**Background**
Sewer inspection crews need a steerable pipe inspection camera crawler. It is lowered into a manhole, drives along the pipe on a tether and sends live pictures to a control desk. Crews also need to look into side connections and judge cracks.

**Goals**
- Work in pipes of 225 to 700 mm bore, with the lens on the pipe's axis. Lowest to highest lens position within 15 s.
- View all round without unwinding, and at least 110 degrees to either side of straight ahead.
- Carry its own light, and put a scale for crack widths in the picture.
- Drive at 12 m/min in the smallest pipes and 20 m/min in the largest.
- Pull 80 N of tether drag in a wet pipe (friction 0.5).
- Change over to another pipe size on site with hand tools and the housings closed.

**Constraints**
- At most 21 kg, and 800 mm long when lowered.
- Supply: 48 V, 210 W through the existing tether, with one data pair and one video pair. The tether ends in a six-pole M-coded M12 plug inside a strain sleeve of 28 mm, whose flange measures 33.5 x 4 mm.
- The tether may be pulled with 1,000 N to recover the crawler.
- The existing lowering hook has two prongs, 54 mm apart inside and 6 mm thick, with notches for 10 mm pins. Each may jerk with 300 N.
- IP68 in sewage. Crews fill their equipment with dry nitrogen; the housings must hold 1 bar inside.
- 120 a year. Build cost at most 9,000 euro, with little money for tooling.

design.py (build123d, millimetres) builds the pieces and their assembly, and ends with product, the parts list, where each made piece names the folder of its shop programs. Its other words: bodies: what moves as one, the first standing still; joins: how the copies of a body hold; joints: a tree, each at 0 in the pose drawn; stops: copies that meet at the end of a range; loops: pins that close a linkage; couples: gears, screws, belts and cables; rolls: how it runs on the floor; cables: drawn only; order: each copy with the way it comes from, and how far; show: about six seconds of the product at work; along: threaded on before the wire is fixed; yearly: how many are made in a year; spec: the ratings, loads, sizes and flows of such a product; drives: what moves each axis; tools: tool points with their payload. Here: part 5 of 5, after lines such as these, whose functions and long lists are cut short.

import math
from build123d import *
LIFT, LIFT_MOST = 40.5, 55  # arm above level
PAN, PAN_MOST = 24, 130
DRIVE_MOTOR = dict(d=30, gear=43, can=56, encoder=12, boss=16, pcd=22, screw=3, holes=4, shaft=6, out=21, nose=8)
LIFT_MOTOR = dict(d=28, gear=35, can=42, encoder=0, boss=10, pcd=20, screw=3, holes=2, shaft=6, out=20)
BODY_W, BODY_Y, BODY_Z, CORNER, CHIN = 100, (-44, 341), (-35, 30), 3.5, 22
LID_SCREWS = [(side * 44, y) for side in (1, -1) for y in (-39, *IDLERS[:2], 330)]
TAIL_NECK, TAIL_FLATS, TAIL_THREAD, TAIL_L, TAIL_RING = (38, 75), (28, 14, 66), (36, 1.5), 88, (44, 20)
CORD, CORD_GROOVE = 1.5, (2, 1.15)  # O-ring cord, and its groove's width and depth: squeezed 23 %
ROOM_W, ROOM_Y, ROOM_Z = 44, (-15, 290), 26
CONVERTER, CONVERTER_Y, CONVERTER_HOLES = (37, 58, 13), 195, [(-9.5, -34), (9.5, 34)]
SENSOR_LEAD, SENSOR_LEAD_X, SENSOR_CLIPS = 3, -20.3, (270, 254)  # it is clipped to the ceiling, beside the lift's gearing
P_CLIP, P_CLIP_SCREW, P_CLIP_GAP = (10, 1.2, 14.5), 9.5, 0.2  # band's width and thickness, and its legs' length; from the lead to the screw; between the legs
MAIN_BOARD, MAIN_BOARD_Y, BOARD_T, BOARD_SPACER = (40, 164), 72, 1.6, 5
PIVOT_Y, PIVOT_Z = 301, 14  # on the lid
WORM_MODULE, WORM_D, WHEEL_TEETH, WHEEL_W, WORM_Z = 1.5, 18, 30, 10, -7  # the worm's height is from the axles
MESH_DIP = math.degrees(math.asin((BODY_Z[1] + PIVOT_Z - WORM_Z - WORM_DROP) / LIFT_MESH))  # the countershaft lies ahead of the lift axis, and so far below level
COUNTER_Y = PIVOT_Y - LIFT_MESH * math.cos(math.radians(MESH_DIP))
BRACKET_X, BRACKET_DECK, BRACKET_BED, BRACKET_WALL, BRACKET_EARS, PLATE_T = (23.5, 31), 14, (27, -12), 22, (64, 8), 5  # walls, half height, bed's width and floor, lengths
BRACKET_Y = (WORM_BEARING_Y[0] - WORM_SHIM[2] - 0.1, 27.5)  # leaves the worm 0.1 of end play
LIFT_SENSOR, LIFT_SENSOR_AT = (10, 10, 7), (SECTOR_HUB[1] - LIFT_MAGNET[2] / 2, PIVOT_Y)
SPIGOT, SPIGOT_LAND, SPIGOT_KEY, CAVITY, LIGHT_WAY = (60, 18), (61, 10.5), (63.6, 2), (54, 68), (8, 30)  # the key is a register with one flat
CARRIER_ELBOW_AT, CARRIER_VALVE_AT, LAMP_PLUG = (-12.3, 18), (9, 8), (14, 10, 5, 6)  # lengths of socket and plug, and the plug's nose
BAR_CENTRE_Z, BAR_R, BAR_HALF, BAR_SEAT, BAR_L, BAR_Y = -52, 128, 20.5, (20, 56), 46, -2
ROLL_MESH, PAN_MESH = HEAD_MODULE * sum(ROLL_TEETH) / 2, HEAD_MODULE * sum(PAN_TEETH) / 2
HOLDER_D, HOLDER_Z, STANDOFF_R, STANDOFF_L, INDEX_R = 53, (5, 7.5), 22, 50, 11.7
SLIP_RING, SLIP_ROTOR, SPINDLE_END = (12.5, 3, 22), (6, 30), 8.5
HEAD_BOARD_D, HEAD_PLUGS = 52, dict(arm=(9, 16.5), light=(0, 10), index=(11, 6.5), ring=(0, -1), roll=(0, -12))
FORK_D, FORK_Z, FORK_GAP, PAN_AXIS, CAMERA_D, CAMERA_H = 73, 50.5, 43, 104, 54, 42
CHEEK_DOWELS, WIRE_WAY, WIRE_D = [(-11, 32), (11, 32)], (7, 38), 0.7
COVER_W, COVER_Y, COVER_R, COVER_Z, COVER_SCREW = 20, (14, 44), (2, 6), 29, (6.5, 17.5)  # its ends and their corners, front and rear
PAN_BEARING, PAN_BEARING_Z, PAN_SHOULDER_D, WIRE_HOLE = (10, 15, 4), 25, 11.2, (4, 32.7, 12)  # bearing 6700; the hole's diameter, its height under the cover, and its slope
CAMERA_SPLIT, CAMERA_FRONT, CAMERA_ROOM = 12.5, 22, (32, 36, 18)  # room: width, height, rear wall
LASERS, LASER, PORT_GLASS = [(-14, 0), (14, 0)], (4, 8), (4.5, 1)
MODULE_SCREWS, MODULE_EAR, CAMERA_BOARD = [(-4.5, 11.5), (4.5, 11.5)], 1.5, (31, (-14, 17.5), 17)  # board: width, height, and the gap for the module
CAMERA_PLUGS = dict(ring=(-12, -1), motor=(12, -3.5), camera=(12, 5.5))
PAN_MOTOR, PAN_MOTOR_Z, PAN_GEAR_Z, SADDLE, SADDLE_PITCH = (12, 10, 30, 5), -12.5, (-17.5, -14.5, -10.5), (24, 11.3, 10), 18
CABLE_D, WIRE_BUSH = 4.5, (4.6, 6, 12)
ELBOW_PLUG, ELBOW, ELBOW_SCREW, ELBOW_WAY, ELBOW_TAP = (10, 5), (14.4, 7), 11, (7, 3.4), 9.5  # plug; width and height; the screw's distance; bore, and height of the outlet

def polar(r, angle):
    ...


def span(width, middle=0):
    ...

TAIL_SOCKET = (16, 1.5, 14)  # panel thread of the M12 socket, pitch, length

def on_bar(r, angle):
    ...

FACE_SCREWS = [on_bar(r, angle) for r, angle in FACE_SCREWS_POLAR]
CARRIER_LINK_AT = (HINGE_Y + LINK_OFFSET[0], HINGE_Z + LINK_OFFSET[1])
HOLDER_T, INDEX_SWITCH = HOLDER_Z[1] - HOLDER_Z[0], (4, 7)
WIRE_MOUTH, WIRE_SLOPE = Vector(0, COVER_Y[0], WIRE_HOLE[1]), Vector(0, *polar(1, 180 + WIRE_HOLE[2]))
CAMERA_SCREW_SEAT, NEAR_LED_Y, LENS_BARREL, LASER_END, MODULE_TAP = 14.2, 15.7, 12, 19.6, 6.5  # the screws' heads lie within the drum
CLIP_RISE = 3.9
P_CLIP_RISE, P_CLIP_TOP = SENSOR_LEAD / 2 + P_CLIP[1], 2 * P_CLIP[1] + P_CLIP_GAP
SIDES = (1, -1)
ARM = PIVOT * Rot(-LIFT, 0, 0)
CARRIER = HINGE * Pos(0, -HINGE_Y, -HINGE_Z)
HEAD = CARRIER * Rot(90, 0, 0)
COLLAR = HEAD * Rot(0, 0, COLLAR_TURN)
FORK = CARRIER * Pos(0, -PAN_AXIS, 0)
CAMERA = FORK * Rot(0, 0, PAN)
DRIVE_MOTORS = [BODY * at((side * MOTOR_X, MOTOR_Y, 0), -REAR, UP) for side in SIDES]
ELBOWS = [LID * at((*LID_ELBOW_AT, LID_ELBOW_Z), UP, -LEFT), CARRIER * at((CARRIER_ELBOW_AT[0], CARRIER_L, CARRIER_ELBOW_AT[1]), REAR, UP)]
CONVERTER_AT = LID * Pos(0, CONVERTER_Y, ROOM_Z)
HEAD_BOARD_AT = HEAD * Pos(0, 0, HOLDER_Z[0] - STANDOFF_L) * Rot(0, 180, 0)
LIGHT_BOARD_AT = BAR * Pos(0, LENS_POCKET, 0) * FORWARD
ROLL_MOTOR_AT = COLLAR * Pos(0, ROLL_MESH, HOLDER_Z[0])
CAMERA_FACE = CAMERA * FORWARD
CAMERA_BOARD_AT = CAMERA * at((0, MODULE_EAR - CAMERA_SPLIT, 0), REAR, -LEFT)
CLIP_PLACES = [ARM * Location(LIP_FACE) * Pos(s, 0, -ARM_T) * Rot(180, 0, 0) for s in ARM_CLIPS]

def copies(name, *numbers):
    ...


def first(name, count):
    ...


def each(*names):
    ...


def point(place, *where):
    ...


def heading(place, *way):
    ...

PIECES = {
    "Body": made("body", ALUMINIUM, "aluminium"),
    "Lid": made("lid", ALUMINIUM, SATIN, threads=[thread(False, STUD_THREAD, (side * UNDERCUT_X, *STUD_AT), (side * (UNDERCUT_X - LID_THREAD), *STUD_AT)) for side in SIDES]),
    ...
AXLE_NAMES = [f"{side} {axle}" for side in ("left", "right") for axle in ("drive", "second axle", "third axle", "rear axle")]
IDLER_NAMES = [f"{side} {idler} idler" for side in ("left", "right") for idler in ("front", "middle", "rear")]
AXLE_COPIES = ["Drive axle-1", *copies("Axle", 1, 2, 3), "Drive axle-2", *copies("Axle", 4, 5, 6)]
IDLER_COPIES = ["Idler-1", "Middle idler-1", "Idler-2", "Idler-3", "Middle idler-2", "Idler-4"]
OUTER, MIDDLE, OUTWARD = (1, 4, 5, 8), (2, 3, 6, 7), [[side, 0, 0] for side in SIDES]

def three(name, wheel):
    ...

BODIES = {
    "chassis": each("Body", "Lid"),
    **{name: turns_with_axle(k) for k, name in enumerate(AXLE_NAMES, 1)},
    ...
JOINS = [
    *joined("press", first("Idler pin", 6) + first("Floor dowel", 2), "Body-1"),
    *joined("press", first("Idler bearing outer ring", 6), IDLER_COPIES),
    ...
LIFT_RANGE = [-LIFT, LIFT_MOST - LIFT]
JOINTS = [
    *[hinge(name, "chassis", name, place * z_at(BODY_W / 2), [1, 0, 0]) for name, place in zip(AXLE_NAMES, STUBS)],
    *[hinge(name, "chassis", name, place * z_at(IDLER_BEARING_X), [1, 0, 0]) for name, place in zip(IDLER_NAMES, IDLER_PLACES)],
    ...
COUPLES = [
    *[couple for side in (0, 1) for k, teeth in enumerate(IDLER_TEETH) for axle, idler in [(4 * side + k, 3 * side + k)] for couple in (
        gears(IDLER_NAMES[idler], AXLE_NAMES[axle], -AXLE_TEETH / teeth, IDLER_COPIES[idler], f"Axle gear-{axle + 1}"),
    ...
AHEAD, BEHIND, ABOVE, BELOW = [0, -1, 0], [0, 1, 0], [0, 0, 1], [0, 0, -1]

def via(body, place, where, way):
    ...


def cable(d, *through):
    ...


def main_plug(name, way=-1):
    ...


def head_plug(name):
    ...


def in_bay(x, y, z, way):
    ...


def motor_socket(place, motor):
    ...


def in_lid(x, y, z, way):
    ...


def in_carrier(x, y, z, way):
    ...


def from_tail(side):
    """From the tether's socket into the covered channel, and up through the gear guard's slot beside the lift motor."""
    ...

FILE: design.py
def camera_lead(k):
    """One of the slip ring's twelve leads: through spindle and cheek, down the upper trunnion, to its pole of the camera board's plug."""
    x, n, r = (k % 4 - 1.5) * WIRE_PITCH, (k // 4 - 1) * WIRE_PITCH, 3
    way, top, (u, v) = WIRE_WAY[1], WIRE_HOLE[1], CAMERA_PLUGS["ring"]
    run, fall = polar(1, WIRE_HOLE[2])
    bend = top - ((COVER_Y[0] - r) * fall + r) / run  # the centre of the turn into the trunnion
    turns = [((PAN_AXIS - SLIP_ROTOR[1], n), AHEAD), ((way + r, n), AHEAD), ((way + n, r), ABOVE), ((way + n, top - r), ABOVE), ((way - r, top + n), AHEAD), ((COVER_Y[0] + r, top + n), AHEAD),
             ((r - (r + n) * fall, bend + (r + n) * run), tuple(WIRE_SLOPE)), ((-n, bend), BELOW)]
    return cable(WIRE_D, *[via("fork", FORK, (x, *spot), along) for spot, along in turns], via("camera", CAMERA, (x, -n, CAMERA_ROOM[1] / 2), BELOW),
                 via("camera", CAMERA, (-u, 3, 11), (0.3, 0, -1)), via("camera", CAMERA_BOARD_AT, (u, v + k - 5.5, BOARD_T), BELOW))


SOCKET_Y, CONVERTER_ENDS, WIRE_PITCH = BODY_Y[1] + TAIL_L - TAIL_SOCKET[2], span(CONVERTER[1], CONVERTER_Y), WIRE_D + 0.02
CLIP_WAYS = [via("arm", place, (0, 0, CLIP_RISE), (1, 0, 0)) for place in CLIP_PLACES]
ELBOW_MOUTH, LEFTWARD, RIGHTWARD = (0, -ELBOW[0] / 2, ELBOW_WAY[1]), [1, 0, 0], [-1, 0, 0]
# The leads between body and lid lie in loops in the cable tray, and those to the head in the carrier: they are plugged with the lid or the head held a hand's width away.
CABLES = [
    cable(4, *from_tail(1), in_bay(24, 125, 25, AHEAD), in_bay(11, 112, 26, RIGHTWARD), in_bay(-2, 125, 28, BEHIND), via("chassis", CONVERTER_AT, (10, -CONVERTER[1] / 2, -9.5), BEHIND)),
    cable(3, *from_tail(-1), in_bay(-24, 92, 24, AHEAD), in_bay(-14, 82, 22, LEFTWARD), in_bay(-4, 92, 22, BEHIND), in_bay(-8.5, 114, 27, (-0.1, 1, 0.5)), main_plug("tether")),
    cable(4, via("chassis", CONVERTER_AT, (-10, -CONVERTER[1] / 2, -9.5), AHEAD), in_bay(-3, 135, 37, (0, -1, -0.2)), in_bay(-4, 111, 34, AHEAD), main_plug("supply")),
    *[cable(3, motor_socket(place, DRIVE_MOTOR), in_bay(side * 16.5, 159, 10, ABOVE), in_bay(side * 17.5, 149, 20, AHEAD), in_bay(side * 26.5, 100, 19, AHEAD), in_bay(side * 26.5, 50, 19, AHEAD),
            in_bay(side * 16.5, 40, 21, (-side, 0, 0.1)), in_bay(side * 6.5, 50, 25, (0, 1, 0.3)), main_plug(name)) for side, name, place in zip(SIDES, ("left", "right"), DRIVE_MOTORS)],
    cable(2.5, in_bay(0, COUNTER_Y + BRACKET_Y[0] - PLATE_T - LIFT_MOTOR["gear"] - LIFT_MOTOR["can"] + 4, WORM_Z + LIFT_MOTOR["d"] / 2 - 0.5, ABOVE), in_bay(2, 147, 20, AHEAD),
          in_bay(2, 70, 19, AHEAD), in_bay(12, 60, 19, LEFTWARD), in_bay(22, 70, 22, BEHIND), in_bay(14, 88, 29, (-0.4, 1, 0.7)), main_plug("lift")),
    cable(SENSOR_LEAD, in_lid(LIFT_SENSOR_AT[0], PIVOT_Y - LIFT_SENSOR[1] / 2, 28.5, AHEAD), in_lid(-13.2, 285.5, 25.9, (-1, -0.55, -0.36)),
          *[in_lid(SENSOR_LEAD_X, y, ROOM_Z - P_CLIP_RISE, AHEAD) for y in (SENSOR_CLIPS[0] + P_CLIP[0] / 2, CONVERTER_ENDS[1])],
          in_lid(SENSOR_LEAD_X, 190, 10.5, AHEAD), in_lid(-3, 175, 10, (1, -0.15, 0)), in_lid(14, 158, 7, (-0.1, -1, -0.1)), main_plug("sensor")),
    cable(CABLE_D, main_plug("head", 1), in_lid(-14, 156, 1, BEHIND), in_lid(-15, 224, 5, BEHIND), via("chassis", ELBOWS[0], (0, 0, -ELBOW_PLUG[1] - 12), ABOVE),
          via("chassis", ELBOWS[0], (0, 0, 0), ABOVE)),
    cable(CABLE_D, via("chassis", ELBOWS[0], ELBOW_MOUTH, AHEAD), in_lid(-10, 262, 48.5, (0, 1, 0.6)), in_lid(-20.5, 276.5, 51.5, (-1, 0.35, -0.25)),
          via("arm", ARM, (-42.5, -58, 22), (0, -1, 0.2)), via("arm", ARM, (-39, -92.5, 13), (-0.1, -1, -0.7)),
          *CLIP_WAYS, via("arm", ARM, (-39, -325, 6), AHEAD), via("carrier", ELBOWS[1], ELBOW_MOUTH, BEHIND)),
    cable(3, via("carrier", ELBOWS[1], (0, 0, 0), BELOW), in_carrier(CARRIER_ELBOW_AT[0], CAVITY[1] + 4, CARRIER_ELBOW_AT[1], AHEAD), in_carrier(-18, 62, 6, BELOW), in_carrier(0, 62, -18, LEFTWARD),
          in_carrier(19, 62, 0, ABOVE), in_carrier(4, 62, 16, RIGHTWARD), via("carrier", HEAD_BOARD_AT, (*HEAD_PLUGS["arm"], BOARD_T), BELOW)),
    cable(2.5, in_carrier(0, LIGHT_WAY[1], BAR_SEAT[1] - CORD_GROOVE[1] - LAMP_PLUG[0], BELOW), in_carrier(0, LIGHT_WAY[1], 30, BELOW), in_carrier(2, 40, 23.5, BEHIND), in_carrier(4, 48, 23.5, BEHIND),
          in_carrier(21, 56, 6, BELOW), in_carrier(0, 56, -21, RIGHTWARD), in_carrier(-22, 56, 0, ABOVE), in_carrier(-13, 57, 20, (1, 0, 0.5)), in_carrier(-3, 48, 23.5, AHEAD),
          in_carrier(-3, 41, 23.5, AHEAD), in_carrier(-1, 34, 16.5, BELOW), via("carrier", HEAD_BOARD_AT, (*HEAD_PLUGS["light"], 0), ABOVE)),
    cable(2.5, in_carrier(0, LIGHT_WAY[1], BAR_SEAT[1] + LAMP_PLUG[1], ABOVE), in_carrier(0, LIGHT_WAY[1] - 10, on_bar(BAR_R, 0)[1], AHEAD), via("carrier", LIGHT_BOARD_AT, (*on_bar(BAR_R, 0), 0), ABOVE)),
    cable(2, head_plug("roll"), via("carrier", ROLL_MOTOR_AT, (6.5, 0, -39), (-1, 0, 0))),
    cable(1.5, head_plug("index"), via("carrier", COLLAR, (0, -INDEX_R, HOLDER_Z[1] - INDEX_SWITCH[1]), ABOVE)),
    cable(3, head_plug("ring"), via("carrier", HEAD, (0, 0, SLIP_RING[1]), ABOVE)),
    *[camera_lead(k) for k in range(12)],
    cable(1.5, via("camera", CAMERA_BOARD_AT, (*CAMERA_PLUGS["motor"], BOARD_T), ABOVE), via("camera", CAMERA, (-13.5, 4, 6), (0, 0.6, 1)), via("camera", CAMERA, (-PAN_MOTOR[0] / 2, PAN_MESH, 12.5), LEFTWARD)),
    cable(1, via("camera", CAMERA_BOARD_AT, (*CAMERA_PLUGS["camera"], BOARD_T), ABOVE), via("camera", CAMERA, (-8, -3, 5), LEFTWARD)),
    *[cable(1, via("camera", CAMERA, (x, -LASER_END + LASER[1], z), BEHIND), via("camera", CAMERA, (x, MODULE_EAR - CAMERA_SPLIT, z), BEHIND)) for x, z in LASERS],  # a twin lead each
]


def put(what, way=None, travel=60):
    what = [what] if isinstance(what, str) else what
    return {"put": what, "from": way, "travel": travel} if way else {"put": what}


def lead(what, *path):
    return {"put": [what] if isinstance(what, str) else what, "path": list(path)}


def group(name, *steps):
    return {"group": name, "steps": list(steps)}


def back(way):
    return [-v for v in way]


def bearing(name, k):
    return [f"{name} bearing {ring} ring-{k}" for ring in ("outer", "inner")]


def idler_steps(k):
    out = OUTWARD[(k - 1) // 3]
    return [group(f"idler pin {k}", put(f"Idler pin-{k}"), put(f"Idler O-ring-{k}", back(out), 20)), put(f"@idler pin {k}", out, 25),
            group(IDLER_NAMES[k - 1], put(IDLER_COPIES[k - 1]), put(bearing("Idler", k), out, 10), put(f"Idler snap ring-{k}", out, 10)),
            lead(f"@{IDLER_NAMES[k - 1]}", [-9.5 * out[0], 0, 0], [0, 0, 70]), lead(f"Idler circlip-{k}", [-5 * out[0], 0, 0], [0, 0, 50])]


def axle_steps(k):
    out, inward = OUTWARD[(k - 1) // 4], -OUTWARD[(k - 1) // 4][0]
    return [group(AXLE_NAMES[k - 1], put(f"Cartridge-{k}"), put(bearing("Axle", k), back(out), 20), put(f"Axle seal-{k}", out, 10),
                  put(AXLE_COPIES[k - 1], out, 45), put(f"Cartridge O-ring-{k}", back(out), 35)),
            put(f"@{AXLE_NAMES[k - 1]}", out, 35), put(copies("Cartridge screw", *range(4 * k - 3, 4 * k + 1)), out, 25),
            lead(f"Axle gear-{k}", [inward * (19 if k % 4 == 1 else 9), 0, 0], [0, 0, 60]),
            *([lead(f"Bevel gear-{k // 4 + 1}", [inward * 11.5, 0, 0], [0, 0, 60])] if k % 4 == 1 else []), lead(f"Axle circlip-{k}", [inward * 5, 0, 0], [0, 0, 50])]


def wheel_steps(k):
    out, wheel = OUTWARD[(k - 1) // 4], (OUTER if k in OUTER else MIDDLE).index(k) + 1
    base = [group(f"base wheel {k}", put(f"Base rim-{k}"), put(f"Base tyre-{k}", out, 25)), put(f"@base wheel {k}", out, 20)]
    if k in MIDDLE:
        return [*base, put(three("Rim screw", wheel), out, 15)]
    return [*base, put(f"Hub spacer-{wheel}", out, 10), put(three("Spacer screw", wheel), out),
            group(f"large wheel {wheel}", put(f"Hub-{wheel}"), put(f"Tyre-{wheel}", out), put(three("Drive pin", wheel), back(out))),
            put(f"@large wheel {wheel}", out), put(f"Wheel screw-{wheel}", out, 25)]


def both_sides(name, travel=30):
    return [put(f"{name}-{k}", out, travel) for k, out in enumerate(OUTWARD, 1)]


LENS_WAY, ARM_UP = heading(CAMERA, *AHEAD), heading(ARM, *ABOVE)
ORDER = [
    put("Body-1"),
    *[step for k in range(1, 7) for step in idler_steps(k)],
    *[step for k in range(1, 9) for step in axle_steps(k)],
    group("drive motors", put("Motor mount-1"), *[put([f"Drive motor-{k}", f"Drive motor shaft-{k}"], BEHIND, 30) for k in (1, 2)], put(first("Drive motor screw", 8), AHEAD, 20),
          put(first("Bevel pinion", 2), AHEAD, 30), put(first("Pinion set screw", 2), ABOVE, 20),
          group("pinion support", put("Pinion support-1"), put(first("Nose bush", 2), BEHIND, 10)), put("@pinion support", AHEAD, 25)),
    lead("@drive motors", [0, 12, 0], [0, 0, 60]), put(first("Floor dowel", 2), ABOVE), put(each("Support screw", "Mount screw"), ABOVE, 70),
    put("Cable tray-1", ABOVE, 30), put(first("Tray screw", 2), ABOVE, 30),
    group("tail", put("Tail neck-1"), put("Tail O-ring-1", AHEAD, 12), put("Socket O-ring-1", BEHIND, 10), put("Tether socket-1", BEHIND, 25)), put("@tail", BEHIND, 15), put(first("Tail screw", 4), BEHIND, 110),
    put("Coupling ring-1", BEHIND, 25), put("Gear guard-1", ABOVE, 70), put(first("Guard screw", 4), ABOVE, 70),
    group("lid", put("Lid-1"), *both_sides("Lift bush"), *both_sides("Lift seal"), put("Lift sensor-1", BELOW), put(first("Sensor lead clip", 2), BELOW), put(first("Clip screw", 2), BELOW),
          group("sector", put("Sector-1"), put("Lift magnet-1", OUTWARD[1], 10)), put("@sector", BELOW), put(each("Lift washer", "Lift spacer"), BELOW),
          put("Lift shaft-1", OUTWARD[0], 100), put("Sector pin-1", back(ARM_UP), 50),
          put(first("Board spacer", 6) + ["Gap pad-1"], BELOW), put("Main board-1", BELOW), put(first("Main board screw", 6), BELOW), put("Converter-1", BELOW), put(first("Converter screw", 2), BELOW),
          put("Elbow O-ring-1", ABOVE, 30), put(each("Cable elbow", "Fill valve"), ABOVE, 30), put("Elbow screw-1", ABOVE, 30),
          group("lift gearing", put("Worm bracket-1"),
                group("worm", put("Worm-1"), put(bearing("Worm", 1), AHEAD, 10), put(bearing("Worm", 2), BEHIND, 10)), put("@worm", AHEAD), put("Worm shim-1", AHEAD, 10),
                group("lift motor", put("Lift motor plate-1"), put(each("Lift motor", "Lift motor shaft"), AHEAD, 25), put(first("Lift motor screw", 2), BEHIND, 25)), put("@lift motor", AHEAD, 25),
                put(first("Plate screw", 2), AHEAD, 110), put("Worm set screw-1", ABOVE, 20),
                group("clutch", put("Clutch hub-1"), *both_sides("Clutch bush", 15),
                      *[put(copy, OUTWARD[1], 40) for copy in (*each("Pressure ring", "Friction lining", "Worm wheel"), "Friction lining-2", "Pressure ring-2", *each("Disc spring", "Clutch nut"))]),
                put("@clutch", ABOVE, 45), put(first("Countershaft washer", 2), ABOVE, 30), put("Countershaft pin-1", OUTWARD[0], 70)),
          lead("@lift gearing", [0, *[-5 * v for v in polar(1, MESH_DIP)]], [0, 0, -70]), put(first("Bracket dowel", 2), BELOW), put(first("Bracket screw", 4), BELOW),
          *both_sides("Hook stud"), put("Lid O-ring-1", BELOW, 20)),
    put("@lid", ABOVE, 80), put(first("Lid screw", len(LID_SCREWS)), ABOVE), *both_sides("Lever"),
    group("link", put("Link-1"), put(first("Link bush", 2), OUTWARD[0], 15)), put("@link", ABOVE), put("Link pin-1", OUTWARD[1], 70),
    group("carrier", put("Carrier-1"), put("Warning plate-1", ABOVE, 20), put("Lamp socket-1", ABOVE, 20), put("Elbow O-ring-2", BEHIND, 15), put(["Cable elbow-2", "Fill valve-2"], BEHIND, 15), put("Elbow screw-2", BEHIND, 20)),
    put("@carrier", AHEAD), put("Link pin-2", OUTWARD[1], 70),
    group("arm", put("Arm-1"), put("Pivot bush-1", OUTWARD[1], 10), put("Pivot bush-2", OUTWARD[0], 10), put("Arm rest-1", back(ARM_UP)), put(first("Rest screw", 2), ARM_UP, 20),
          lead(first("Cable clip", 3), [6 * v for v in heading(CLIP_PLACES[0], *ABOVE)], [18, 0, 0], [-50 * v for v in ARM_UP])),
    put("@arm", ARM_UP, 100), put(copies("Arm screw", 1, 2), OUTWARD[0], 20), put(copies("Arm screw", 3, 4), OUTWARD[1], 20),
    *both_sides("Shaft cap"), *both_sides("Shaft cap screw"), *both_sides("Pivot cap"), *both_sides("Pivot cap screw", 40),
    # The spindle and the slip ring go into the collar first; the ring's leads are threaded as the cheeks and the camera follow.
    # A tube backs the front bearing's inner ring while the spindle is pressed in. The rear bearing follows under a flat drift on both its rings, with the fork on the anvil
    # and a slotted feeler shim between fork and collar, so that no press force crosses the balls.
    group("head", put("Collar-1"), put(bearing("Roll", 2), AHEAD), put("Roll seal-1", AHEAD),
          group("spindle", put("Fork-1"), put("Roll sleeve-1", BEHIND, 45), put(copies("Cheek dowel", 1, 2), ABOVE, 30), put(copies("Cheek dowel", 3, 4), BELOW, 30), put("Cheek O-ring-1", ABOVE, 30)),
          put("@spindle", AHEAD), put(bearing("Roll", 1), BEHIND), *[put(copy, BEHIND) for copy in each("Clutch ring", "Wave spring", "Roll gear", "Tab washer", "Roll nut", "Index magnet")],
          group("roll motor", put("Roll motor plate-1"), put(each("Roll motor", "Roll motor shaft"), BEHIND, 20), put(first("Roll motor screw", 2), AHEAD, 20), put("Roll pinion-1", AHEAD, 10),
                put(each("Slip ring stator", "Slip ring rotor"), BEHIND, 40), put("Index switch-1", BEHIND, 20)),
          put("@roll motor", BEHIND), put(first("Standoff", 3), BEHIND), put("Head board-1", BEHIND, 20), put(first("Head board screw", 3), BEHIND, 20), put("Collar O-ring-1", BEHIND),
          group("camera", put("Camera housing-1"), put("Pan sleeve-1", ABOVE, 15), put("Pan sleeve-2", BELOW, 15), put(bearing("Pan", 1), ABOVE, 10), put(bearing("Pan", 2), BELOW, 10),
                put("Pan stop pin-1", ABOVE, 15),
                group("pan motor", put(each("Pan motor", "Pan motor shaft")), put("Pan pinion-1", BELOW, 10)), put("@pan motor", LENS_WAY), put("Motor saddle-1", LENS_WAY),
                put(first("Saddle screw", 2), LENS_WAY), put("Wire bush-1", ABOVE, 15), group("pan gear", put("Pan gear-1"), put("Pan tolerance ring-1", BELOW, 10)), put("@pan gear", LENS_WAY),
                group("lower cheek", put("Lower cheek-1"), put("Pan stem-1", ABOVE, 30), put("Pan wave washer-1", ABOVE, 30), put("Pan seal-2", ABOVE, 30)),
                put("@lower cheek", BELOW, 30), put("Pan stem clip-1", LENS_WAY, 30)),
          put("@camera", BELOW, 80), put(copies("Cheek screw", 5, 6, 7, 8), BELOW, 30),
          group("upper cheek", put("Upper cheek-1"), put("Pan seal-1", BELOW, 10)), put("@upper cheek", ABOVE, 30), put(first("Cheek screw", 4), ABOVE, 30),
          put("Cheek cover-1", ABOVE, 20), put("Cover screw-1", ABOVE, 20),
          group("camera face", put("Camera face-1"), *[put(copy, LENS_WAY, 15) for copy in each("Window O-ring", "Window", "Bezel")], put(first("Port glass", 6), LENS_WAY, 10),
                put(first("Near LED", 4) + first("Laser", 2), back(LENS_WAY), 15), *[put(part, back(LENS_WAY), 20) for part in ("Camera module-1", "Camera board-1", first("Module screw", 2))]),
          put("Camera O-ring-1", LENS_WAY), put("@camera face", LENS_WAY), put(first("Camera face screw", 4), LENS_WAY, 30)),
    put("@head", AHEAD, 70), put("Head lock screw-1", ABOVE, 35), put("Head lock screw-2", BELOW, 15), put("Light O-ring-1", ABOVE, 20),
    group("light bar", put("Light bar-1"), put("Lamp plug-1", BELOW, 15), put("Light board-1", AHEAD, 25), put(first("Lens", 4), AHEAD, 20), put("Faceplate O-ring-1", AHEAD, 10),
          group("faceplate", put("Faceplate-1"), put(first("Lens O-ring", 4), BEHIND, 10)), put("@faceplate", AHEAD, 25), put(first("Faceplate screw", len(FACE_SCREWS)), AHEAD, 15)),
    put("@light bar", ABOVE, 30), put(first("Light bar screw", 2), ABOVE, 70),
    *[step for k in MIDDLE + OUTER for step in wheel_steps(k)],
]

product = {
    "name": "Pipe inspection camera crawler",
    "yearly": 120,
    "pieces": PIECES,
    "bodies": BODIES,
    "joins": JOINS,
    "joints": JOINTS,
    "stops": [{"joint": "lift", "at": LIFT_RANGE[0], "between": each("Arm rest", "Lid")}, {"joint": "lift", "at": LIFT_RANGE[1], "between": each("Sector", "Lid")}],
    "loops": [{"between": ["link", "carrier"], "at": point(CARRIER, 0, *CARRIER_LINK_AT), "axis": [1, 0, 0]}],
    "couples": COUPLES,
    # Drive: 3 N m x 2 x 0.92. Lift: 1.1 N m x 97 x 0.23 with a cold worm, which also holds it. Head: 0.22 N m x 3.5 x 0.9, up to the clutch's slip. Pan: 0.1 N m x 2.7 x 0.9.
    # The other peaks are the bridges' limits. The pan's is under its clutch's slip, so that it homes against its stop pin.
    "drives": [
        *[{"joint": f"{side} drive", "by": [f"Drive motor-{k}", f"Drive motor shaft-{k}"], "rated": 5.5, "peak": 7, "speed": 348} for k, side in enumerate(("left", "right"), 1)],
        {"joint": "lift", "by": each("Lift motor", "Lift motor shaft"), "rated": 24, "peak": 34, "speed": 5},
        {"joint": "head rotation", "by": each("Roll motor", "Roll motor shaft"), "rated": 0.69, "peak": 0.75, "speed": 55},
        {"joint": "pan", "by": each("Pan motor", "Pan motor shaft"), "rated": 0.24, "peak": 0.4, "speed": 35}],
    "tools": [{"on": "Window-1", "at": point(CAMERA_FACE, 0, 0, CAMERA_FRONT), "payload_kg": 0}],
    "rolls": {"along": AHEAD, "wheels": [[AXLE_NAMES[k - 1], f"Tyre-{wheel}"] for wheel, k in enumerate(OUTER, 1)]},
    # 48 V, 4.4 A from the control unit through the tether; its stop button cuts this rail. Of the socket's six poles two go to the converter, and the data pair and the
    #   balanced video pair to the main board.
    # 24 V, 8 A from the converter, which gives 10, to the main board: a 10 A fuse, and a bridge each for the left and the right motor (2.9 A), whose encoders share their cables,
    #   and for the lift motor (1.1 A). The drive bridges lose their heat to the lid through the gap pad. The bridges short the motors to brake, and stop when the tether's data fails.
    #   The converter takes nothing back: above 26.5 V the controller shorts the motors. Behind that stands a clamp of 42 V at most, and each regulator on the rail bears 60 V.
    # 3.3 V, 0.5 A on the main board: controller, video driver, inclinometer, pressure sensor, encoders and lift sensor.
    # 24 V, 1 A through a 1.5 A fuse and the arm's cable to the head board, which makes 18 V, 1.2 A of it: for the light bar (0.33 A, through the lamp socket), and for the bridges of
    #   the roll motor (0.4 A) and the pan motor (0.3 A), pulsed down to 12 V.
    # 5 V and 3.3 V on the head board: index switch and roll encoder; through the slip ring and the camera board the camera, the pan encoder, the near lights and the lasers.
    "cables": CABLES,
    "order": ORDER,
    "show": [
        {"light": True, "seconds": 0.3},
        {"move": {"lift": -LIFT, "pan": -PAN}, "seconds": 1.2},
        {"move": {"roll": 300, "lift": 0}, "seconds": 1.8},
        {"move": {"pan": 90 - PAN}, "seconds": 0.8},
        {"move": {"head rotation": 360}, "seconds": 1.8},
        {"move": {"pan": -90 - PAN}, "seconds": 0.8}],
    "spec": {"grams": 18500, "volts": 48, "watts": 210, "ip": 68,
             "loads": [{"on": "Coupling ring-1", "newtons": 1000, "way": BEHIND}, *[{"on": stud, "newtons": 300, "way": ABOVE} for stud in first("Hook stud", 2)], {"in": "Body-1", "bar": 1}]},
}
